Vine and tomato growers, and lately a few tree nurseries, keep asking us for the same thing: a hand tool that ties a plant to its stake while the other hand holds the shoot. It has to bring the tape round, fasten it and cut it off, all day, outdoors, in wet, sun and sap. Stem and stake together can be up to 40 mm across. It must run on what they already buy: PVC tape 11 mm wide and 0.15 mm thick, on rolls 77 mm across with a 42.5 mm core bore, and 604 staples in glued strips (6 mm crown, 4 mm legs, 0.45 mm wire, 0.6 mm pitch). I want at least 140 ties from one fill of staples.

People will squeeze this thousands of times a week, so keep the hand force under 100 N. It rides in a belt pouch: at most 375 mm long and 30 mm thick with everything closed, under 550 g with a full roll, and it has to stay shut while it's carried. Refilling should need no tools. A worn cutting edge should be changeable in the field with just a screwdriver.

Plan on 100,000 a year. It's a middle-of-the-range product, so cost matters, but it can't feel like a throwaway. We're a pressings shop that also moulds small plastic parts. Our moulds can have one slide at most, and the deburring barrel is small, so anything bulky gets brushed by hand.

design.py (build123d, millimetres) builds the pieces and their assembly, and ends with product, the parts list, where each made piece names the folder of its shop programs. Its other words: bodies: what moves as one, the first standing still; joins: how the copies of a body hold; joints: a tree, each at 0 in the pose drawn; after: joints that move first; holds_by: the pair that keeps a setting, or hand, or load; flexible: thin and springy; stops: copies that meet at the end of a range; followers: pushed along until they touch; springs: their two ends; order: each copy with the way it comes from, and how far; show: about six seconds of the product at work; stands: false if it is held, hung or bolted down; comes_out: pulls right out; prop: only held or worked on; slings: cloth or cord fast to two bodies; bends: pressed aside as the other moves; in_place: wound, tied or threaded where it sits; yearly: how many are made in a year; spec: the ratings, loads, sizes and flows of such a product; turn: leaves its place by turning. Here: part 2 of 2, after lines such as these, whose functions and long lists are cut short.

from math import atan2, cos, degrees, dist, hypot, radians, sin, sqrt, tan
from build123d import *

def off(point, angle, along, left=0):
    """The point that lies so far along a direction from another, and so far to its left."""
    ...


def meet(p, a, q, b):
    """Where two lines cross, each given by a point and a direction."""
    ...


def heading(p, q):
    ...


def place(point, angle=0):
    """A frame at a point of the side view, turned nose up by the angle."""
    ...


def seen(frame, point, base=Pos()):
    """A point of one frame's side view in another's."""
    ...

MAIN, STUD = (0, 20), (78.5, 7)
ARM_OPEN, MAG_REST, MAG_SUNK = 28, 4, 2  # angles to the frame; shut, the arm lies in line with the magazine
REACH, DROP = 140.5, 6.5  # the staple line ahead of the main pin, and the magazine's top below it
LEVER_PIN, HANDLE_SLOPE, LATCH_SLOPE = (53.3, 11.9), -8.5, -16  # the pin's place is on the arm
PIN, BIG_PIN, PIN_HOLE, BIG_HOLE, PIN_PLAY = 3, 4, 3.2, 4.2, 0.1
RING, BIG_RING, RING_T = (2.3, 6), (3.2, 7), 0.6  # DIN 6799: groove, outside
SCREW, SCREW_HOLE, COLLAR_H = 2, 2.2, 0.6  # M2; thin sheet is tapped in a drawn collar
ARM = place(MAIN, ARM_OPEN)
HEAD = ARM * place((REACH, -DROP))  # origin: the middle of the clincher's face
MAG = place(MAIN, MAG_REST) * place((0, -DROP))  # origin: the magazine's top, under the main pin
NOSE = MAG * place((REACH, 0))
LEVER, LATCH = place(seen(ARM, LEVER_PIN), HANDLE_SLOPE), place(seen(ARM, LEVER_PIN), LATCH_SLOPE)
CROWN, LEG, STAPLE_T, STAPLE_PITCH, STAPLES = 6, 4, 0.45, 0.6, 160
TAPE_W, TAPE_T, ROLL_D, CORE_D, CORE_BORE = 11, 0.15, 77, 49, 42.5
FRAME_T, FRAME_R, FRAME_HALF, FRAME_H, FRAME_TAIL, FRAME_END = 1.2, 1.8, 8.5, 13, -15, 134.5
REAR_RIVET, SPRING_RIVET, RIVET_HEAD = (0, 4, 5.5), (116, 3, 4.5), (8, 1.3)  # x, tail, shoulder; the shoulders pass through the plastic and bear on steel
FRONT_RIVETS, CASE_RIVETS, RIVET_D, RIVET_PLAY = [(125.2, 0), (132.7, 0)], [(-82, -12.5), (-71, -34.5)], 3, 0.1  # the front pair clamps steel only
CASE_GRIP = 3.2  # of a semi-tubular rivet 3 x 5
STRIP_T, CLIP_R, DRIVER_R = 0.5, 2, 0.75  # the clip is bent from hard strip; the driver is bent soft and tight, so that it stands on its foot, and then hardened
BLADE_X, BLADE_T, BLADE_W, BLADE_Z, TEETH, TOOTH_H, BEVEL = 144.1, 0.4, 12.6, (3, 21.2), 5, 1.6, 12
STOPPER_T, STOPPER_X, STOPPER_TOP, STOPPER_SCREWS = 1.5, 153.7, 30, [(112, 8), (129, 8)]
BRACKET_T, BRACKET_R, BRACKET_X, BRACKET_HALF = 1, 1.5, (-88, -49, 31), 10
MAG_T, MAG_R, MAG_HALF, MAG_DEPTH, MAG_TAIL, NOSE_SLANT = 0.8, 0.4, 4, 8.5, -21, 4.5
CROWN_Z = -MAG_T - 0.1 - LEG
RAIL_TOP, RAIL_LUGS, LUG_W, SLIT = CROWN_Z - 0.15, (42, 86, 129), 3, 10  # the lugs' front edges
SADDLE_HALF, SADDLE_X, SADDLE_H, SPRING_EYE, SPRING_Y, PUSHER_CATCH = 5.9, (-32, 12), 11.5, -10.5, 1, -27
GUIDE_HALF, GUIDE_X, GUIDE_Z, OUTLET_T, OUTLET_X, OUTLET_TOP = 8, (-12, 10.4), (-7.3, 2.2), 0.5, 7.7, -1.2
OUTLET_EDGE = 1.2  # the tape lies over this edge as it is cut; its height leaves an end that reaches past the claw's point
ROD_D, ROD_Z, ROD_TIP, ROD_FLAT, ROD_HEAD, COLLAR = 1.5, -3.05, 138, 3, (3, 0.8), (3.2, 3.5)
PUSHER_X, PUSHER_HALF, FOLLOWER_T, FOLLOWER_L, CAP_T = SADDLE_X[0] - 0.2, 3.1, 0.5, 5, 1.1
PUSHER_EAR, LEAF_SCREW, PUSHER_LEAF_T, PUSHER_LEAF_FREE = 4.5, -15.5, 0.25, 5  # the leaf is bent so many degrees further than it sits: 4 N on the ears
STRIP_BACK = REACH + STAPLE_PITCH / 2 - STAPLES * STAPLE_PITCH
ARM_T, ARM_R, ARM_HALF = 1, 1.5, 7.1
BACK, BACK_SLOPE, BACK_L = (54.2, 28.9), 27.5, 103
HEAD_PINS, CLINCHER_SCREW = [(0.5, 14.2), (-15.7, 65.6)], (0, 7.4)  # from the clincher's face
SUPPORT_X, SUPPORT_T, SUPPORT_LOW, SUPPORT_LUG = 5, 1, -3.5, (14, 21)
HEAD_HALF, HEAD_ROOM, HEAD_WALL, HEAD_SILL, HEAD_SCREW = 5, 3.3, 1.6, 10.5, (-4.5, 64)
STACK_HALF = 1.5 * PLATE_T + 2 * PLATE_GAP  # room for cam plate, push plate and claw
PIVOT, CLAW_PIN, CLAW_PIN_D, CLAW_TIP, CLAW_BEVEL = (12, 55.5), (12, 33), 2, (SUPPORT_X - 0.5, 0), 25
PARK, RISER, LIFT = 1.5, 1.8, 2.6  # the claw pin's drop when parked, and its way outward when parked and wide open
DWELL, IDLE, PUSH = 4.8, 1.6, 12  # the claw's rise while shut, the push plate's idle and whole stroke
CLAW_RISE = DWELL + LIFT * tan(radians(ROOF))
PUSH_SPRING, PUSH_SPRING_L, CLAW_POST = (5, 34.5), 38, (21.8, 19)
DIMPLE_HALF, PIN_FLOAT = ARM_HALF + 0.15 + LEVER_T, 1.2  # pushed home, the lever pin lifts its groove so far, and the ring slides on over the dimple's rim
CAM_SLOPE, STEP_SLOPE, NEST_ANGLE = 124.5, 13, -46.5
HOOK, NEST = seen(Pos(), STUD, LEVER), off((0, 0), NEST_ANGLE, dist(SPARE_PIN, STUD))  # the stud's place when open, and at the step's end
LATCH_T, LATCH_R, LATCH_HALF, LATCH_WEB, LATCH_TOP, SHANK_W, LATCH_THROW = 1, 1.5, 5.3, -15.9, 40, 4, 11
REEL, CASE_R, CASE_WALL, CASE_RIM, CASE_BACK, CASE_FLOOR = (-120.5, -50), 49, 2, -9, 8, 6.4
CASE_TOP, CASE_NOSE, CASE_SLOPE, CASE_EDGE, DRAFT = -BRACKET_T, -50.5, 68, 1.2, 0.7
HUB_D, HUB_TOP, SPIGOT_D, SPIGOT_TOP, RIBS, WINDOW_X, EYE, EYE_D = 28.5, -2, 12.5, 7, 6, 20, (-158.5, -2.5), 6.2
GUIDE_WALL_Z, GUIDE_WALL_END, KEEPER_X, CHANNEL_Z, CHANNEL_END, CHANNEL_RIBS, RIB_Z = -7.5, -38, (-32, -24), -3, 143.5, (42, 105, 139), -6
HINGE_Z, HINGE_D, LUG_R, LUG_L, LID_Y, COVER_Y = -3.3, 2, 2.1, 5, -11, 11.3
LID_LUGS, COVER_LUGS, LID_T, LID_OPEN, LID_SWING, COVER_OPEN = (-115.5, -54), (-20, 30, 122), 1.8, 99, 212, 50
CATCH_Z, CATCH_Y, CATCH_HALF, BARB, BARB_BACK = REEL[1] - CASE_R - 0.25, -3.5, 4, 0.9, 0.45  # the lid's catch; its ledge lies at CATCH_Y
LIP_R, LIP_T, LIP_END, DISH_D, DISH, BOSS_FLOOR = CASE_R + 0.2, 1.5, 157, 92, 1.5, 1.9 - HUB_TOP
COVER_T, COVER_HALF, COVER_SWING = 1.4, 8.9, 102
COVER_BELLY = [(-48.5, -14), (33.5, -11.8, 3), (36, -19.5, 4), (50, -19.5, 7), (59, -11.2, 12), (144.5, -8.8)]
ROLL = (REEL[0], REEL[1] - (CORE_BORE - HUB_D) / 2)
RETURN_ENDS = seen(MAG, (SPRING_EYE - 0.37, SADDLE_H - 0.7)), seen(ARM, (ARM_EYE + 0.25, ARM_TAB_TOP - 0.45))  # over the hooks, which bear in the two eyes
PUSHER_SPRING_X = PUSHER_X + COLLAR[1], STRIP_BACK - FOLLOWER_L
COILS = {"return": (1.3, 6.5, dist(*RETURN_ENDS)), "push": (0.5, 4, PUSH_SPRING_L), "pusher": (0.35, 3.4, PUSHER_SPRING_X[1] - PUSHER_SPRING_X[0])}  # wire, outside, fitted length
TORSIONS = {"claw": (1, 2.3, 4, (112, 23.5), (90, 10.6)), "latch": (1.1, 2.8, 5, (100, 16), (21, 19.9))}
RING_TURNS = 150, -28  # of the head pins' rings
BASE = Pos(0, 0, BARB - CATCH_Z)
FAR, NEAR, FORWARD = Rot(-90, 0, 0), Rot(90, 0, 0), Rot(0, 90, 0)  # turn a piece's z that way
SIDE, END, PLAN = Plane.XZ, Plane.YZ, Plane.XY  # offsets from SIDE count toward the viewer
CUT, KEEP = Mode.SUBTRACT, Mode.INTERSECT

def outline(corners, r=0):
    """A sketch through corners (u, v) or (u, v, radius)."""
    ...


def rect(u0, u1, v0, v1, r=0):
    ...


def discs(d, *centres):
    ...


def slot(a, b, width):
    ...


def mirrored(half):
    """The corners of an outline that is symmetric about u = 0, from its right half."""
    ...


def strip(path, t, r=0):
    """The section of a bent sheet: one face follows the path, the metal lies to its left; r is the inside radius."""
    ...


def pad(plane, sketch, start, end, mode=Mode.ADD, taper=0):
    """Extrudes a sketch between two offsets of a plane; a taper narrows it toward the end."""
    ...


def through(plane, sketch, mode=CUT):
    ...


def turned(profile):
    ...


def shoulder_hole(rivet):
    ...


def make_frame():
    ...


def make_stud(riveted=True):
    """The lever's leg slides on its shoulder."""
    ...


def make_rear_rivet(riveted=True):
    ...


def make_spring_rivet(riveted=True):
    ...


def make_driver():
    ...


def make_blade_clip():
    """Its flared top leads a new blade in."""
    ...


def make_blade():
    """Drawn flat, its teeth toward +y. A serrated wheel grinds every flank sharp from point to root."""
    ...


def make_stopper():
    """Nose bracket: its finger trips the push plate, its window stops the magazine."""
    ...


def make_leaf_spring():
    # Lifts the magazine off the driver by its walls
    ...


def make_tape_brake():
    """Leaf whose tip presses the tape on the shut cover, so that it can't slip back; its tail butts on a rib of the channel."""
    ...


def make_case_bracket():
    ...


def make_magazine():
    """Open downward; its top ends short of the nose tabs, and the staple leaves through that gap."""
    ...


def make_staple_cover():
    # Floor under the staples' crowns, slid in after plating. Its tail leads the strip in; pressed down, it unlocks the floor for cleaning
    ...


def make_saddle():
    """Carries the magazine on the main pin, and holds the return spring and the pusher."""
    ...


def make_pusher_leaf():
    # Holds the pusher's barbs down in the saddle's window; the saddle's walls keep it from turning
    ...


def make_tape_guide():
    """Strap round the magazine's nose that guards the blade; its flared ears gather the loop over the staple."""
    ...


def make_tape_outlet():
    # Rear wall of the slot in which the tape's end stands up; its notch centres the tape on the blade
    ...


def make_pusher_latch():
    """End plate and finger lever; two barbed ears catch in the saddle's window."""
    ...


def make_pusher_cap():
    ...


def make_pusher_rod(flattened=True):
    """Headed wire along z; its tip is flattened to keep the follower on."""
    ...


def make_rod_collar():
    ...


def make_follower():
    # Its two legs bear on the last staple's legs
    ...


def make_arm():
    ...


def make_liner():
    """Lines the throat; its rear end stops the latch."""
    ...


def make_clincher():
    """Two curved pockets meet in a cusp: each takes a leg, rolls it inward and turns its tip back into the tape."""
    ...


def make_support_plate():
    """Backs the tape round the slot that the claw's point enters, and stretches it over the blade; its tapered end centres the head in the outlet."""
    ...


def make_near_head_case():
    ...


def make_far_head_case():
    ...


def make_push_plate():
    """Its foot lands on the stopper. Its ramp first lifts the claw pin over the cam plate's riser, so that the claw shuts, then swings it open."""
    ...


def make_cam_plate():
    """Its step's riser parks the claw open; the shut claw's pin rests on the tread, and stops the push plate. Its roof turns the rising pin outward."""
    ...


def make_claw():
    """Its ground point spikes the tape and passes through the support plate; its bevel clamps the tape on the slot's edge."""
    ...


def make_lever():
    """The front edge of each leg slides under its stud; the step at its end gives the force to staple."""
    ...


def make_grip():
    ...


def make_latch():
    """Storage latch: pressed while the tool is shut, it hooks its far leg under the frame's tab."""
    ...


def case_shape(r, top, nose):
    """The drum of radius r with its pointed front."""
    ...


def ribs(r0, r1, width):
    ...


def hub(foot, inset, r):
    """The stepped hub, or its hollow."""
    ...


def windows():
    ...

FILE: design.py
def hinge_lug(x, y, way, heel=0):
    """Its mouth opens toward way, a little narrower than the pin."""
    root = way * FRAME_HALF
    body = outline([(root, HINGE_Z + LUG_R), (y + way * LUG_R, HINGE_Z + LUG_R, 0.5), (y + way * LUG_R, HINGE_Z - LUG_R), (y - way * LUG_R, HINGE_Z - LUG_R, heel),
                    (y - way * LUG_R, CHANNEL_Z), (root, CHANNEL_Z)])
    mouth = outline([(y + way * u, HINGE_Z + v) for v, u in mirrored([(0.85, 0), (0.85, 1.1), (1.2, LUG_R)])])
    with BuildPart() as lug:
        pad(SIDE, rect(x - LUG_L / 2, x + LUG_L / 2, HINGE_Z - LUG_R, HINGE_Z + LUG_R), -root, -way * LUG_R - y, taper=DRAFT)
        through(END, body - discs(HINGE_D + 0.2, (y, HINGE_Z)) - mouth, KEEP)
    return lug.part


def channel_holes():
    """The front rivets' heads lie in a slot, clear of the plastic."""
    return shoulder_hole(REAR_RIVET) + shoulder_hole(SPRING_RIVET) + slot(*FRONT_RIVETS, 5.7)


def make_case():
    back, floor, rim, half = -CASE_BACK, -CASE_FLOOR, -CASE_RIM, FRAME_HALF
    lean, inner = (rim - floor) * tan(radians(DRAFT)), CASE_R - CASE_WALL
    bow = inner - 0.8
    eye = off(EYE, -76, 0, -7), off(EYE, -21, 0, 7)
    rise, fall = off(REEL, -42, 0, bow), off(REEL, -90, 0, bow)
    guide = strip([(CASE_NOSE + 2, GUIDE_WALL_Z), (*meet((0, GUIDE_WALL_Z), 0, rise, -42), 2.5), (*meet(rise, -42, fall, -90), bow), off(fall, -90, 12)], 1.5)
    with BuildPart() as case:
        pad(SIDE, case_shape(CASE_R, CASE_TOP, CASE_NOSE), back, rim, taper=DRAFT)
        pad(SIDE, case_shape(inner, CHANNEL_Z + lean, CASE_NOSE - 2) + rect(CASE_NOSE - 8, CASE_NOSE + 1, GUIDE_WALL_Z, CHANNEL_Z + lean) - guide, rim, floor, CUT, DRAFT)
        pad(SIDE, rect(CASE_NOSE - 1, GUIDE_WALL_END, GUIDE_WALL_Z - 1.4, GUIDE_WALL_Z + 0.05), -7, 6.3, taper=DRAFT)
        pad(SIDE, outline([off(eye[0], -76, 20), (*meet(eye[0], -76, eye[1], -21), 7), off(eye[1], -21, 20)]) - discs(2 * inner + 2, REEL), back, floor + 0.6)
        for rib in ribs(HUB_D / 2 - 1, inner, 1):
            pad(SIDE, rib, floor, floor + 0.7)
        with Locations(place(REEL) * NEAR):
            add(hub(floor, 0, 1.8))
            add(hub(back, CASE_BACK - CASE_FLOOR, 0.5), mode=CUT)
        pad(SIDE, discs(6, *CASE_RIVETS), floor, back + CASE_GRIP - BRACKET_T)
        through(SIDE, discs(EYE_D, EYE) + discs(RIVET_D + 2 * RIVET_PLAY, *CASE_RIVETS) + windows())
        pad(END, outline([(-half, CASE_TOP), (-half, CHANNEL_Z + lean), (half, CHANNEL_Z), (half, CASE_TOP)]), CASE_NOSE - 0.5, CHANNEL_END)
        pad(PLAN, rect(BRACKET_X[2] + 2, CHANNEL_END, -half, half), CASE_TOP, 0)
        pad(END, rect(-6.9, -5.7, -7, -2.5, 0.3), *KEEPER_X)  # keeps the tape in the channel
        for x in CHANNEL_RIBS:  # barbs on their near ends spring the cover's wall out, so that its hooks stay fully caught
            pad(SIDE, rect(x - 3, x + 3, RIB_Z, -2.5), -7, 7.1, taper=DRAFT)
            pad(END, outline([(-7, -3.95), (-7.65, -4.6), (-7.65, -4.7), (-7, -5.8)]), x - 2.8, x + 2.8)
            pad(PLAN, rect(x - 1.4, x + 1.4, -5.2, 5.2, 0.5), 0, RIB_Z + 1.6, CUT, 1)
        through(PLAN, channel_holes())
        pad(END, outline([(CASE_BACK, CASE_TOP), (CASE_BACK - CASE_EDGE, CASE_TOP), (CASE_BACK, CASE_TOP - CASE_EDGE)]), BRACKET_X[0] - 1, CASE_NOSE - 1, CUT)
        pad(END, outline([(-half, CASE_TOP), (1 - half, CASE_TOP), (-half, CASE_TOP - 0.6)]), BRACKET_X[1] - 1, BRACKET_X[2] + 2, CUT)  # both clear the bracket's bends
        for x in LID_LUGS:
            pad(SIDE, rect(x - LUG_L / 2 - lean, x + LUG_L / 2 + lean, HINGE_Z - LUG_R - lean, -2), floor, rim, taper=DRAFT)
            add(hinge_lug(x, LID_Y, -1))
        for x in COVER_LUGS:
            add(hinge_lug(x, COVER_Y, 1, LUG_R - 0.1))
        pad(END, outline([(CASE_RIM, CATCH_Z + 1.5), (CASE_RIM, CATCH_Z + 0.2), (CATCH_Y - 0.6, CATCH_Z - BARB), (CATCH_Y, CATCH_Z - BARB), (CATCH_Y, CATCH_Z),
                          (CASE_BACK, CATCH_Z + 0.2), (CASE_BACK, CATCH_Z + 1.5)]), REEL[0] - CATCH_HALF, REEL[0] + CATCH_HALF)
    return case.part


def make_lid():
    """Drawn shut; on its round knuckle it swings right back."""
    outer, inner, foot, sides = -LID_Y, -LID_Y - LID_T, CATCH_Z, (REEL[0] - CATCH_HALF, REEL[0] + CATCH_HALF)
    arm, left, right = foot - BARB - 0.2, LID_LUGS[0] + LUG_L / 2 + 0.2, LID_LUGS[1] - LUG_L / 2 - 0.2
    open_side = outline([REEL, off(REEL, LIP_END, 70), (REEL[0], 20), (-40, 20), (-40, -9), (CASE_NOSE - 6, -9)])
    notches = [rect(a, b, HINGE_Z - 3.2, 0) for a, b in ((left - LUG_L - 0.4, left), (right, CASE_NOSE + 1))]
    with BuildPart() as lid:
        pad(SIDE, case_shape(LIP_R + LIP_T, CASE_TOP, CASE_NOSE), outer, inner - 2.8, taper=1)
        pad(SIDE, case_shape(LIP_R, 5, CASE_NOSE + 5), inner, 0, CUT)
        pad(SIDE, open_side, inner, 0, CUT)
        pad(SIDE, discs(2 * LIP_R + 10, REEL) & rect(REEL[0] - 16.5, REEL[0] + 16.5, -120, -90, 2), outer, inner)  # thumb tab
        pad(SIDE, discs(DISH_D, REEL), outer, outer + DISH, taper=75)
        pad(SIDE, discs(DISH_D, REEL), inner, inner + DISH, CUT, 75)
        for rib in ribs(HUB_D / 2 - 1, DISH_D / 2 - 1, 1):
            pad(SIDE, rib, inner + DISH, inner - 0.8)
        pad(SIDE, discs(HUB_D, REEL), inner + DISH, -HUB_TOP + 0.3, taper=1)
        pad(SIDE, discs(HUB_D - 3.2, REEL), outer + DISH, BOSS_FLOOR, CUT, 1)
        pad(SIDE, discs(SPIGOT_D + 5.4, REEL), BOSS_FLOOR, -HUB_TOP + 4.5)
        pad(SIDE, discs(SPIGOT_D + 2.5, REEL), -HUB_TOP, outer, CUT, 1)
        through(SIDE, open_side - case_shape(CASE_R, CASE_TOP, CASE_NOSE) + rect(-200, 0, HINGE_Z, 30) + notches + windows())
        pad(END, discs(2 * LID_T - 0.1, (LID_Y, HINGE_Z)), left, right)
        pad(END, discs(HINGE_D, (LID_Y, HINGE_Z)), left - LUG_L, right + LUG_L)
        pad(END, rect(LID_Y + LID_T, 0, foot - 5, foot + 2), sides[0] - 1.2, sides[1] + 1.2, CUT)
        through(SIDE, rect(*sides, arm - 0.1, foot + 0.3))  # window under the hook
        pad(END, outline([(LID_Y, arm - 0.1), (CATCH_Y, arm), (CATCH_Y + BARB_BACK, foot - 0.1), (CATCH_Y + 1.1, foot - 0.1),
                          (CATCH_Y + 2.9, arm), (CATCH_Y + 2.9, arm - 0.9), (LID_Y, arm - 1.2)]), *sides)
    return lid.part


def cover_body():
    with BuildPart() as body:
        through(SIDE, outline([(COVER_BELLY[0][0], HINGE_Z), *COVER_BELLY, (COVER_BELLY[-1][0], HINGE_Z)]), Mode.ADD)
        through(END, outline(mirrored([(COVER_HALF - 0.3, -20), (COVER_HALF, HINGE_Z)])), KEEP)
        fillet([e for e in body.edges() if e.bounding_box().max.Z < HINGE_Z - 1 and e.bounding_box().size.Y < 1], 2)
    return body.part

def make_cover():
    """Drawn shut."""
    with BuildPart() as cover:
        add(cover_body())
        ends = cover.faces().sort_by(Axis.X)
        offset(amount=-COVER_T, openings=[ends[0], ends[-1], cover.faces().sort_by(Axis.Z)[-1]])
        for x in CHANNEL_RIBS:
            pad(END, outline([(-7.7, HINGE_Z), (-7.4, HINGE_Z), (-7.2, HINGE_Z - 0.5), (-7.2, HINGE_Z - 0.8), (-7.7, HINGE_Z - 0.8)]), x - 2.5, x + 2.5)
        for x in COVER_LUGS:
            pad(END, discs(HINGE_D, (COVER_Y, HINGE_Z)), x - LUG_L / 2 - 1.6, x + LUG_L / 2 + 1.6)
            for side in (1, -1):
                pad(END, outline([(COVER_HALF - 0.5, HINGE_Z), (COVER_Y + 1.2, HINGE_Z), (COVER_Y + 1.2, HINGE_Z - 1.6, 1),
                                  (COVER_HALF - 0.5, HINGE_Z - 2.8)]), x + side * (LUG_L / 2 + 0.2), x + side * (LUG_L / 2 + 1.6))
    return cover.part


# Pins and springs
def step_pin(d, grip, ring, wide=RING_T + 0.05):
    """Headed pin, grooved for a DIN 6799 ring; the head's underside lies on z = 0."""
    r, groove, z = d / 2, ring[0] / 2, -grip - PIN_PLAY
    return turned([(0, 1.2), (0.9 * d, 1.2, 0.4), (0.9 * d, 0, 0.2), (r, 0), (r, z), (groove, z), (groove, z - wide),
                   (r, z - wide), (r, z - wide - 0.9, 0.5), (0, z - wide - 0.9)])


def make_main_pin():
    return step_pin(PIN, 2 * FRAME_HALF, RING)


def make_head_pin():
    return step_pin(PIN, 2 * ARM_HALF, RING)


def make_lever_pin():
    return step_pin(BIG_PIN, 2 * DIMPLE_HALF + PIN_FLOAT, BIG_RING, RING_T + 0.3)


def coil(wire, outer, length):
    with BuildPart() as spring:
        pad(PLAN, discs(outer, (0, 0)) - discs(outer - 2 * wire, (0, 0)), 0, length)
    return spring.part

def make_return_spring():
    """Its fitted length is taken over the hooks. It has 22 coils, close wound with 21 N of initial tension."""
    wire, outer, length = COILS["return"]
    d = outer - wire
    with BuildPart() as spring:
        with BuildSketch(PLAN.offset(outer / 2)), Locations((d / 2, 0)):
            Circle(wire / 2)
        revolve(axis=Axis((0, 0, outer / 2), (0, 1, 0)), revolution_arc=240)
        mirror(about=PLAN.offset(length / 2))
        with Locations((0, 0, d)):
            add(coil(wire, outer, length - 2 * d))
    return spring.part


def make_push_spring():
    return coil(*COILS["push"])


def make_pusher_spring():
    return coil(*COILS["pusher"])


def torsion(wire, radius, turns, first, second):
    """Wound about z from the first leg to the second; the legs press apart."""
    wrap, pitch = 360 * turns + 180 + second[0] - first[0], wire + 0.05
    with BuildPart() as spring:
        pad(PLAN, discs(2 * radius + wire + 0.04, (0, 0)) - discs(2 * radius - wire - 0.04, (0, 0)), -wire / 2 - 0.02, wrap / 360 * pitch + wire / 2 + 0.02)
        for (way, length), side, z in ((first, 1, wrap / 360 * pitch), (second, -1, 0)):
            pad(Plane((*off((0, 0), way, 0, side * radius), z), z_dir=(*off((0, 0), way, 1), 0)), discs(wire, (0, 0)), 0, length)
    return spring.part


def make_claw_spring():
    return torsion(*TORSIONS["claw"])


def make_latch_spring():
    return torsion(*TORSIONS["latch"])


# Bought parts
def make_e_ring(groove, outside):
    mouth = outline(mirrored([(0.42 * groove, 0), (0.42 * groove, 0.4 * groove), (0.3 * outside, outside / 2)]))
    with BuildPart() as ring:
        pad(PLAN, discs(outside, (0, 0)) - discs(groove, (0, 0)) - mouth, 0, RING_T)
    return ring.part


def make_screw(d, length, head, high):
    with BuildPart() as screw:
        add(turned([(0, -length), (d / 2 - 0.3, -length), (d / 2, 0.3 - length), (d / 2, 0), (head / 2, 0), (head / 2, high, high / 2), (0, high)]))
        pad(PLAN, rect(-d / 2, d / 2, -0.35, 0.35) + rect(-0.35, 0.35, -d / 2, d / 2), high, high * 0.4, CUT)
    return screw.part


def make_rivet(d, grip):
    r, high = 0.875 * d, 0.6 * d
    return turned([(0, high), (r, high, high - 0.05), (r, 0), (d / 2, 0), (d / 2, -grip), (r, -grip), (r, -grip - high, high - 0.05), (0, -grip - high)])


def make_semi_tubular_rivet(d, grip):
    """Its hollow end rolled over."""
    r = d / 2
    return turned([(0, 0.9), (2.75, 0.9, 0.8), (2.75, 0), (r, 0), (r, -grip), (1.5 * r, -grip), (1.5 * r, -grip - 0.6, 0.4), (0.7 * r, -grip - 0.6, 0.4), (0.7 * r, 0.6 - grip), (0, 0.6 - grip)])


def make_dowel(d, length):
    c = d / 10
    return turned([(0, 0), (d / 2 - c, 0), (d / 2, c), (d / 2, length - c), (d / 2 - c, length), (0, length)])


def make_spring_pin(d, length):
    return turned([(0.3 * d, 0), (0.45 * d, 0), (d / 2, 0.3), (d / 2, length - 0.3), (0.45 * d, length), (0.3 * d, length)])


def make_staples():
    half, top = CROWN / 2, CROWN_Z + LEG
    with BuildPart() as staples:
        pad(END, strip([(-half, top), (-half, CROWN_Z), (half, CROWN_Z), (half, top)], STAPLE_T, 0.15), 0, STAPLES * STAPLE_PITCH)
    return staples.part


def make_ring(outside, bore):
    with BuildPart() as ring:
        pad(SIDE, discs(outside, (0, 0)) - discs(bore, (0, 0)), -TAPE_W / 2, TAPE_W / 2)
    return ring.part


def make_tape():
    """From the roll over the guide wall, along the channel, up through the outlet and onto the claw's point."""
    x = SUPPORT_X + SUPPORT_T + TAPE_T
    path = [off(ROLL, 20, 0, ROLL_D / 2), (-91, GUIDE_WALL_Z + 0.1, 5), (-30, GUIDE_WALL_Z + 0.3, 5),
            (142, -7.68, 4), (148.8, 1, 6), (*seen(NOSE, (OUTLET_X + 0.35, OUTLET_EDGE)), 1),
            (*seen(HEAD, (x, SUPPORT_LOW - 0.2)), 1), seen(HEAD, (x, 5))]
    with BuildPart() as tape:
        pad(SIDE, strip(path, TAPE_T) + discs(ROLL_D + 2 * TAPE_T + 0.02, ROLL) - discs(ROLL_D, ROLL), -TAPE_W / 2, TAPE_W / 2)
        add(HEAD * make_claw(), mode=CUT)
    return tape.part


def at(frame, point, y=0):
    return BASE * frame * Pos(point[0], y, point[1])


def swung(y, angle):
    return BASE * Pos(0, y, HINGE_Z) * Rot(angle, 0, 0) * Pos(0, -y, -HINGE_Z)


if __name__ == "__main__":
    HOME, ring, screw = Pos(), make_e_ring(*RING), make_screw(SCREW, 3, 4, 1.6)
    stud, head_pin = make_stud(), make_head_pin()
    assembly = Compound(children=[
        BASE * make_frame(),  # Frame-1
        *[at(HOME, STUD, side * FRAME_HALF) * way * stud for side, way in ((-1, NEAR), (1, FAR))],  # Stud
        BASE * make_driver(),  # Driver-1
        BASE * make_blade_clip(),  # Blade clip-1
        BASE * END.offset(BLADE_X).location * make_blade(),  # Blade-1
        BASE * make_stopper(),  # Stopper-1
        *[at(HOME, p, FRAME_HALF + STOPPER_T) * FAR * screw for p in STOPPER_SCREWS],  # Stopper screw
        BASE * make_leaf_spring(),  # Leaf spring-1
        BASE * make_tape_brake(),  # Tape brake-1
        BASE * make_case_bracket(),  # Case bracket-1
        BASE * make_case(),  # Reel case-1
        swung(LID_Y, -LID_OPEN) * make_lid(),  # Lid-1
        swung(COVER_Y, COVER_OPEN) * make_cover(),  # Channel cover-1
        at(HOME, (REAR_RIVET[0], CASE_TOP)) * Rot(180, 0, 0) * make_rear_rivet(),  # Rear rivet-1
        at(HOME, (SPRING_RIVET[0], 0)) * Rot(180, 0, 0) * make_spring_rivet(),  # Spring rivet-1
        *[at(HOME, (x, FRAME_T + 2 * STRIP_T)) * make_rivet(RIVET_D, FRAME_T + 2 * STRIP_T) for x, _ in FRONT_RIVETS],  # Front rivet
        *[at(HOME, p, CASE_BACK + BRACKET_T - CASE_GRIP) * NEAR * make_semi_tubular_rivet(RIVET_D, CASE_GRIP) for p in CASE_RIVETS],  # Case rivet
        at(HOME, ROLL) * make_ring(CORE_D, CORE_BORE),  # Tape core-1
        at(HOME, ROLL) * make_ring(ROLL_D, CORE_D),  # Tape roll-1
        BASE * make_tape(),  # Tape-1
        BASE * MAG * make_magazine(),  # Magazine-1
        BASE * MAG * make_staple_cover(),  # Staple cover-1
        BASE * MAG * make_saddle(),  # Saddle-1
        BASE * MAG * make_pusher_leaf(),  # Pusher leaf-1
        at(MAG, (LEAF_SCREW, SADDLE_H + PUSHER_LEAF_T)) * screw,  # Leaf screw-1
        BASE * NOSE * make_tape_guide(),  # Tape guide-1
        BASE * NOSE * make_tape_outlet(),  # Tape outlet-1
        at(MAG, (STRIP_BACK, 0)) * make_staples(),  # Staple strip-1
        at(MAG, (STRIP_BACK, 0)) * make_follower(),  # Follower-1
        at(MAG, (PUSHER_X - MAG_T, ROD_Z)) * FORWARD * make_pusher_rod(),  # Pusher rod-1
        at(MAG, (PUSHER_X, ROD_Z)) * FORWARD * make_rod_collar(),  # Rod collar-1
        at(MAG, (PUSHER_SPRING_X[0], ROD_Z)) * FORWARD * make_pusher_spring(),  # Pusher spring-1
        BASE * MAG * make_pusher_latch(),  # Pusher latch-1
        BASE * MAG * make_pusher_cap(),  # Pusher cap-1
        BASE * ARM * make_arm(),  # Arm-1
        BASE * ARM * make_liner(),  # Liner-1
        BASE * HEAD * make_clincher(),  # Clincher-1
        *[at(HEAD, CLINCHER_SCREW, side * ARM_HALF) * way * screw for side, way in ((-1, NEAR), (1, FAR))],  # Clincher screw
        BASE * HEAD * make_support_plate(),  # Support plate-1
        BASE * HEAD * make_near_head_case(),  # Near head case-1
        BASE * HEAD * make_far_head_case(),  # Far head case-1
        at(HEAD, HEAD_SCREW, 2) * FAR * make_screw(2.2, 6.5, 4.2, 1.8),  # Head screw-1
        BASE * HEAD * make_push_plate(),  # Push plate-1
        BASE * HEAD * make_cam_plate(),  # Cam plate-1
        BASE * HEAD * make_claw(),  # Claw-1
        at(HEAD, CLAW_PIN, STACK_HALF - 5.1) * FAR * make_spring_pin(CLAW_PIN_D, 5),  # Claw pin-1
        at(HEAD, PIVOT, -HEAD_HALF) * FAR * make_dowel(PIN, 10),  # Claw pivot-1
        at(HEAD, PUSH_SPRING) * make_push_spring(),  # Push spring-1
        at(HEAD, CLAW_POST, 2.15) * NEAR * make_claw_spring(),  # Claw spring-1
        BASE * LEVER * make_lever(),  # Lever-1
        BASE * LEVER * make_grip(),  # Grip-1
        BASE * LATCH * make_latch(),  # Latch-1
        at(ARM, LEVER_PIN, 3) * NEAR * make_latch_spring(),  # Latch spring-1
        BASE * Pos(0, SPRING_Y) * place(RETURN_ENDS[0], heading(*RETURN_ENDS)) * FORWARD * make_return_spring(),  # Return spring-1
        at(HOME, MAIN, FRAME_HALF) * FAR * make_main_pin(),  # Main pin-1
        *[at(HEAD, p, ARM_HALF) * FAR * head_pin for p in HEAD_PINS],  # Head pin
        at(ARM, LEVER_PIN, DIMPLE_HALF) * FAR * make_lever_pin(),  # Lever pin-1
        at(HOME, MAIN, -FRAME_HALF - PIN_PLAY) * NEAR * ring,  # E-ring-1
        *[at(HEAD, p, -ARM_HALF - PIN_PLAY) * NEAR * Rot(0, 0, turn) * ring for p, turn in zip(HEAD_PINS, RING_TURNS)],  # E-ring
        at(LEVER, (0, 0), -DIMPLE_HALF - PIN_PLAY - PIN_FLOAT) * NEAR * Rot(0, 0, 150) * make_e_ring(*BIG_RING),  # Lever ring-1
    ])


def spot(frame, point, y=0):
    return [round(v, 3) for v in at(frame, point, y).position]


def leg_tip(frame, centre, name, side, y):
    _, radius, _, *legs = TORSIONS[name]
    return spot(frame, off(centre, *legs[side < 0], side * radius), y)


def made(material, finish, *names):
    return {n: {"folder": n.lower().replace(" ", "_"), "material": material, "finish": finish} for n in names}


def put(way, travel, *copies):
    return {"put": list(copies), "from": list(way), "travel": travel}


def way_of(frame, angle, length=1):
    """A direction of a frame's side view."""
    x, z = off((0, 0), heading(seen(frame, (0, 0)), seen(frame, (1, 0))) + angle, length)
    return [x, 0, z]


def squeeze(arm):
    """The lever's turn on the arm that holds the arm at that angle, with the studs on the step."""
    pin, foot = seen(place(MAIN, arm), LEVER_PIN), meet(NEST, STEP_SLOPE, (0, 0), STEP_SLOPE + 90)
    stud = off(foot, STEP_SLOPE, sqrt(dist(pin, STUD) ** 2 - hypot(*foot) ** 2))
    return heading(pin, STUD) - heading((0, 0), stud) - HANDLE_SLOPE + ARM_OPEN - arm


UP, DOWN, FRONT, TO_FAR, TO_NEAR = [0, 0, 1], [0, 0, -1], [1, 0, 0], [0, 1, 0], [0, -1, 0]
TOUCH, TRIP, DWELL_END, SQUEEZE = 21.4, 22, 26.3, squeeze(MAG_SUNK)  # the lever's turn when the ramp meets the parked claw pin, trips it, has lifted it; shut
STAPLING, UNHOOK = 120, 0.45  # newtons at the clincher; the tilt of the pusher's rod that lifts its barbs out
ROD_MIDDLE = spot(MAG, ((PUSHER_X + ROD_TIP) / 2, ROD_Z))
SHUT = {"cover": COVER_OPEN, "lever": SQUEEZE, "arm": ARM_OPEN - MAG_SUNK}
HEAD_COPIES = ["Support plate-1", "Near head case-1", "Far head case-1", "Head screw-1", "Cam plate-1", "Claw pivot-1", "Push spring-1", "Claw spring-1"]

product = {
    "name": "Plant tying tape tool",
    "yearly": 100000,
    "pieces": {
        **made("steel C45", "nickel", "Frame", "Driver", "Arm", "Lever", "Latch", "Case bracket"),
        **made("steel DC01", "nickel", "Stopper", "Magazine", "Staple cover", "Saddle", "Tape guide", "Tape outlet", "Pusher latch", "Follower", "Liner"),
        **made("steel DC01", "brass", "Clincher", "Support plate"),
        **made("steel C45", "blackened steel", "Push plate", "Cam plate", "Claw"),
        **made("cold-heading steel C10C", "nickel", "Stud", "Rear rivet", "Spring rivet", "Main pin", "Head pin", "Lever pin", "Pusher rod", "Rod collar"),
        **made("stainless spring steel 301", "stainless steel", "Blade clip", "Tape brake", "Pusher leaf", "Leaf spring"),
        **made("stainless steel 420", "stainless steel", "Blade"),
        **made("stainless spring steel 302", "stainless steel", "Return spring", "Push spring", "Pusher spring", "Claw spring", "Latch spring"),
        **made("PP", "#ffd800 plastic", "Reel case", "Lid", "Channel cover"),  # a UV-stabilised grade
        **made("acetal (POM)", "white plastic", "Near head case", "Far head case"),
        **made("TPE", "black plastic", "Grip", "Pusher cap"),
        **{n: {"bought": "ISO7045 M2x3", "finish": "stainless steel"} for n in ("Clincher screw", "Stopper screw", "Leaf screw")},  # with a locking patch on the thread
        "Head screw": {"bought": "TAPPING 2.2x6.5"},
        "Front rivet": {"bought": "RIVET 3x2.2"},
        "Case rivet": {"bought": "semi-tubular rivet 3 x 5, oval head, grips 3.2", "material": "steel", "finish": "zinc steel"},
        "Claw pin": {"bought": "coiled spring pin 2 x 5, ISO 8750", "material": "spring steel", "finish": "blackened steel"},
        "Claw pivot": {"bought": "ISO2338 3x10"},
        "E-ring": {"bought": "DIN6799 2.3", "finish": "blackened steel"},
        "Lever ring": {"bought": "DIN6799 3.2", "finish": "blackened steel"},
        "Tape core": {"bought": "card core of the tape roll", "material": "card", "finish": "#a98467 plastic", "prop": True},
        "Tape roll": {"bought": "tying tape 11 x 0.15, roll", "material": "PVC", "finish": "#c00a10 plastic", "prop": True},
        "Tape": {"bought": "tying tape 11 x 0.15, drawn off the roll", "material": "PVC", "finish": "#f03a3a plastic", "flexible": True},
        "Staple strip": {"bought": "604C staples, glued strip", "material": "steel", "finish": "zinc steel", "prop": True},
    },
    "bodies": {
        "frame": ["Frame-1"],
        "magazine": ["Magazine-1", "Staple cover-1", "Saddle-1", "Pusher leaf-1", "Leaf screw-1", "Tape guide-1", "Tape outlet-1",
                     "Staple strip-1"],  # strip and follower move up as staples are used
        "pusher": ["Follower-1", "Pusher spring-1", "Pusher rod-1", "Rod collar-1", "Pusher latch-1", "Pusher cap-1"],
        "arm": ["Arm-1", "Liner-1", "Clincher-1", "Clincher screw-1", "Clincher screw-2", "Head pin-1", "Head pin-2", "E-ring-2", "E-ring-3",
                "Lever pin-1", "Lever ring-1", "Latch spring-1", "Return spring-1", *HEAD_COPIES],
        "push plate": ["Push plate-1"],
        "claw": ["Claw-1", "Claw pin-1"],
        "lever": ["Lever-1", "Grip-1"],
        "latch": ["Latch-1"],
        "lid": ["Lid-1"],
        "cover": ["Channel cover-1"],
    },

    "joins": [
        *[[n, "Frame-1", "stake"] for n in ("Stud-1", "Stud-2", "Rear rivet-1")], ["Spring rivet-1", "Leaf spring-1", "stake"],
        *[[n, "Case bracket-1", "stake"] for n in ("Case rivet-1", "Case rivet-2")], ["Blade-1", "Blade clip-1", "snap"],
        ["Tape core-1", "Reel case-1", "rests"], ["Tape roll-1", "Tape core-1", "linked"], ["Tape-1", "Tape roll-1", "linked"],  # the roll turns round the hub
        ["Lid-1", "Reel case-1", "snap"], ["Channel cover-1", "Reel case-1", "snap"],
        *[[n, "Magazine-1", "weld"] for n in ("Saddle-1", "Tape guide-1")], ["Tape outlet-1", "Tape guide-1", "weld"], ["Staple cover-1", "Magazine-1", "snap"],
        ["Rod collar-1", "Pusher rod-1", "crimp"], ["Pusher latch-1", "Saddle-1", "snap"], ["Pusher cap-1", "Pusher latch-1", "overmould"],
        ["Claw pin-1", "Claw-1", "press"], ["Grip-1", "Lever-1", "overmould"],
    ],

    "joints": [  # studs, cam edges, pins and the head's plates are greased at assembly
        # Cover and lid fall loose when open, and their catches hold them when shut
        {"name": "cover", "type": "hinge", "on": "frame", "moves": "cover", "at": spot(Pos(), (0, HINGE_Z), COVER_Y),
         "axis": [-1, 0, 0], "range": [COVER_OPEN - COVER_SWING, COVER_OPEN], "holds_by": "posed"},
        {"name": "lid", "type": "hinge", "on": "frame", "moves": "lid", "at": spot(Pos(), (LID_LUGS[0], HINGE_Z), LID_Y),
         "axis": [1, 0, 0], "range": [LID_OPEN - LID_SWING, LID_OPEN], "holds_by": "posed"},
        {"name": "arm", "type": "hinge", "on": "frame", "moves": "arm", "at": spot(Pos(), MAIN), "axis": TO_FAR, "range": [0, ARM_OPEN - MAG_SUNK]},
        # The squeeze ends on the clinched staple, between driver and clincher, before the studs reach the step's end
        {"name": "lever", "type": "hinge", "on": "arm", "moves": "lever", "at": spot(LEVER, (0, 0)),
         "axis": TO_NEAR, "range": [0, SQUEEZE], "after": {"cover": COVER_OPEN}},
        {"name": "magazine", "type": "hinge", "on": "frame", "moves": "magazine", "at": spot(Pos(), MAIN), "axis": TO_FAR, "range": [0, MAG_REST - MAG_SUNK]},
        {"name": "pusher", "type": "turn-slide", "on": "magazine", "moves": "pusher", "at": ROD_MIDDLE, "axis": way_of(MAG, 180),
         "about": TO_FAR, "range": {"slide": [0, ROD_TIP - SADDLE_X[0]], "turn": [0, UNHOOK]}, "after": {"pusher.turn": UNHOOK},
         "comes_out": True, "holds_by": ["Pusher latch-1", "Saddle-1"]},
        # With the claw parked open the push plate rests lower by PARK; the claw's slide is driven by that plate and by its own spring
        {"name": "push plate", "type": "slide", "on": "arm", "moves": "push plate", "at": spot(HEAD, CLAW_PIN), "axis": way_of(HEAD, 90), "range": [0, PUSH]},
        {"name": "claw", "type": "turn-slide", "on": "arm", "moves": "claw", "at": spot(HEAD, PIVOT), "axis": way_of(HEAD, 90), "about": TO_NEAR,
         "range": {"slide": [-PARK, CLAW_RISE], "turn": [0, 6.8]}, "after": SHUT},
        # Hooked under the frame's tab, the latch holds the arm shut until the next squeeze lets it spring back
        {"name": "latch", "type": "hinge", "on": "arm", "moves": "latch", "at": spot(LEVER, (0, 0)), "axis": TO_FAR, "range": [0, LATCH_THROW], "after": SHUT},
    ],
    "followers": [
        {"joint": "arm", "between": ["Lever-1", "Stud-1"], "toward": -1},
        {"joint": "magazine", "between": ["Magazine-1", "Clincher-1"], "toward": -1},
        {"joint": "push plate", "between": ["Push plate-1", "Stopper-1"], "toward": -1},
        {"joint": "claw.turn", "between": ["Claw pin-1", "Push plate-1", "Cam plate-1"], "toward": -1},
    ],
    "stops": [
        {"joint": "arm", "at": 0, "between": ["Lever-1", "Stud-1"]},
        {"joint": "magazine", "at": 0, "between": ["Tape guide-1", "Stopper-1"]},
        {"joint": "claw.turn", "at": 0, "between": ["Claw-1", "Support plate-1"]},
        {"joint": "latch", "at": 0, "between": ["Latch-1", "Liner-1"]},
        {"joint": "latch", "at": LATCH_THROW, "between": ["Latch-1", "Frame-1"]},
    ],
    "slings": [["Tape-1", "frame", "arm"]],  # the claw pins the tape's end, and the roll pays it out
    "bends": [["Leaf spring-1", "Magazine-1"], ["Tape brake-1", "Channel cover-1"], ["Pusher leaf-1", "Pusher latch-1"]],
    "springs": [
        {"copy": "Return spring-1", "from": ["magazine", spot(Pos(), RETURN_ENDS[0], SPRING_Y)], "to": ["arm", spot(Pos(), RETURN_ENDS[1], SPRING_Y)]},
        {"copy": "Push spring-1", "from": ["push plate", spot(HEAD, PUSH_SPRING)], "to": ["arm", spot(HEAD, off(PUSH_SPRING, 90, PUSH_SPRING_L))]},
        {"copy": "Claw spring-1", "from": ["claw", leg_tip(HEAD, CLAW_POST, "claw", 1, -2.5)], "to": ["arm", leg_tip(HEAD, CLAW_POST, "claw", -1, 2.15)]},
        {"copy": "Latch spring-1", "from": ["latch", leg_tip(ARM, LEVER_PIN, "latch", 1, -3)], "to": ["arm", leg_tip(ARM, LEVER_PIN, "latch", -1, 3)]},
    ],
    "order": [
        {"put": ["Frame-1"]}, put(TO_NEAR, 10, "Stud-1"), put(TO_FAR, 10, "Stud-2"),
        put(UP, 30, "Blade clip-1"), put(UP, 30, "Driver-1"), put(UP, 30, "Front rivet-1", "Front rivet-2"), put(UP, 30, "Leaf spring-1"),
        put(DOWN, 10, "Case bracket-1"), put(DOWN, 60, "Reel case-1"), put(DOWN, 10, "Tape brake-1"),
        put(DOWN, 15, "Rear rivet-1", "Spring rivet-1"), put(TO_NEAR, 25, "Case rivet-1", "Case rivet-2"), put(UP, 20, "Blade-1"),
        {"group": "guide", "steps": [{"put": ["Tape guide-1"]}, put(way_of(MAG, 90), 15, "Tape outlet-1")]},
        {"group": "magazine", "steps": [
            {"put": ["Magazine-1"]}, put(way_of(MAG, 90), 10, "Saddle-1"), put(way_of(MAG, 0), 25, "@guide"),
            {"put": ["Staple cover-1"], "path": [way_of(MAG, 180, SLIT - LUG_W - 0.3), way_of(MAG, -90, 10)]},
            put(way_of(MAG, 90), 15, "Pusher leaf-1"), put(way_of(MAG, 90), 10, "Leaf screw-1")]},
        put(way_of(MAG, 85), 30, "@magazine"), put(FRONT, 45, "Stopper-1"), put(TO_FAR, 10, "Stopper screw-1", "Stopper screw-2"),
        {"group": "handle", "steps": [{"put": ["Lever-1"]}, put(way_of(LEVER, 180), 95, "Grip-1")]},
        {"put": ["@handle"], "path": [[1, 0, -7.5], [-14, 0, 0], [-3, 0, 12], [0, 0, 40]]},
        {"group": "claw", "steps": [{"put": ["Claw-1"]}, put(TO_FAR, 8, "Claw pin-1")]},
        {"group": "head", "steps": [
            {"put": ["Near head case-1"]}, put(TO_FAR, 15, "Claw pivot-1", "Support plate-1", "Claw spring-1"),
            {**put(TO_FAR, 15, "@claw"), "turn": {"at": spot(HEAD, PIVOT), "axis": TO_NEAR, "angle": 2}}, put(TO_FAR, 15, "Push plate-1"),
            put(TO_FAR, 15, "Push spring-1"), put(TO_FAR, 15, "Cam plate-1"), put(TO_FAR, 15, "Far head case-1"), put(TO_FAR, 15, "Head screw-1")]},
        {"group": "arm", "steps": [
            {"put": ["Arm-1"]}, {"put": ["@head"], "path": [way_of(ARM, 180 + BACK_SLOPE, 20), way_of(ARM, -90, 90)]}, put(way_of(ARM, -90), 25, "Clincher-1"),
            put(TO_NEAR, 10, "Clincher screw-1"), put(TO_FAR, 10, "Clincher screw-2"), put(way_of(ARM, -90), 80, "Liner-1"),
            put(TO_FAR, 20, "Head pin-1", "Head pin-2"), put(way_of(HEAD, RING_TURNS[0] - 90), 8, "E-ring-2"), put(way_of(HEAD, RING_TURNS[1] - 90), 8, "E-ring-3"),
            put(way_of(ARM, 145), 40, "Latch spring-1"), put(way_of(ARM, 135), 50, "Latch-1")]},
        put(way_of(ARM, 0), 120, "@arm"), put(TO_FAR, 25, "Main pin-1", "Lever pin-1"), put(DOWN, 6, "E-ring-1"),
        {"put": ["Lever ring-1"], "path": [way_of(LEVER, 60, 2.5), list(Vector(way_of(LEVER, 60, 3)) + Vector(TO_NEAR) * 3)]},
        {"put": ["Return spring-1"], "path": [[0, 0, 3], [-60, 0, 0]]},
        put(way_of(MAG, 180), 180, "Staple strip-1"),
        {"group": "pusher", "steps": [
            {"put": ["Pusher latch-1"]}, put(way_of(MAG, 150), 25, "Pusher cap-1"), put(way_of(MAG, 180), 175, "Pusher rod-1"),
            *[put(way_of(MAG, 0), 175, n) for n in ("Rod collar-1", "Pusher spring-1", "Follower-1")]]},
        {**put(way_of(MAG, 180 - UNHOOK), 180, "@pusher"), "turn": {"at": ROD_MIDDLE, "axis": TO_FAR, "angle": UNHOOK}},
        put(TO_FAR, 10, "Channel cover-1"), put(TO_NEAR, 10, "Lid-1"),
        {"group": "roll", "steps": [{"put": ["Tape core-1"]}, {"put": ["Tape roll-1"], "in_place": "wound"}]},  # bought ready wound
        {"put": ["@roll"], "path": [[0, -16, 0], [0, 0, -60]]}, {"put": ["Tape-1"], "in_place": "threaded"},
    ],
    "show": [{"move": move, "seconds": seconds} for move, seconds in [
        ({"cover": COVER_OPEN, "lid": LID_OPEN}, 1.2),
        ({"lever": TOUCH}, 0.8), ({"lever": DWELL_END, "claw.slide": DWELL}, 0.3), ({"lever": SQUEEZE, "claw.slide": CLAW_RISE}, 0.4),  # staples, cuts and lets the tape go
        ({"lever": SQUEEZE - 1, "claw.slide": -PARK}, 0.3), ({"lever": 8}, 0.7),
        ({"lever": TOUCH}, 0.6), ({"lever": TRIP, "claw.slide": 0}, 0.4), ({"lever": 0}, 1.2)]],  # catches the tape and draws it out
    "spec": {"size": [320, None, None], "grams": 480, "use": "held, outdoor",
             "work": [{"drive": "lever", "by": "hand", "out": "magazine", "travel": MAG_REST - MAG_SUNK, "newtons": STAPLING * REACH}]},
    "stands": False,
}
for name in ("Stud", "Rear rivet", "Spring rivet", "Case rivet", "Pusher rod"):
    product["pieces"][name]["set"] = True
for name in ("Leaf spring", "Tape brake", "Pusher leaf", "Blade clip", "Claw spring", "Latch spring"):
    product["pieces"][name]["flexible"] = True
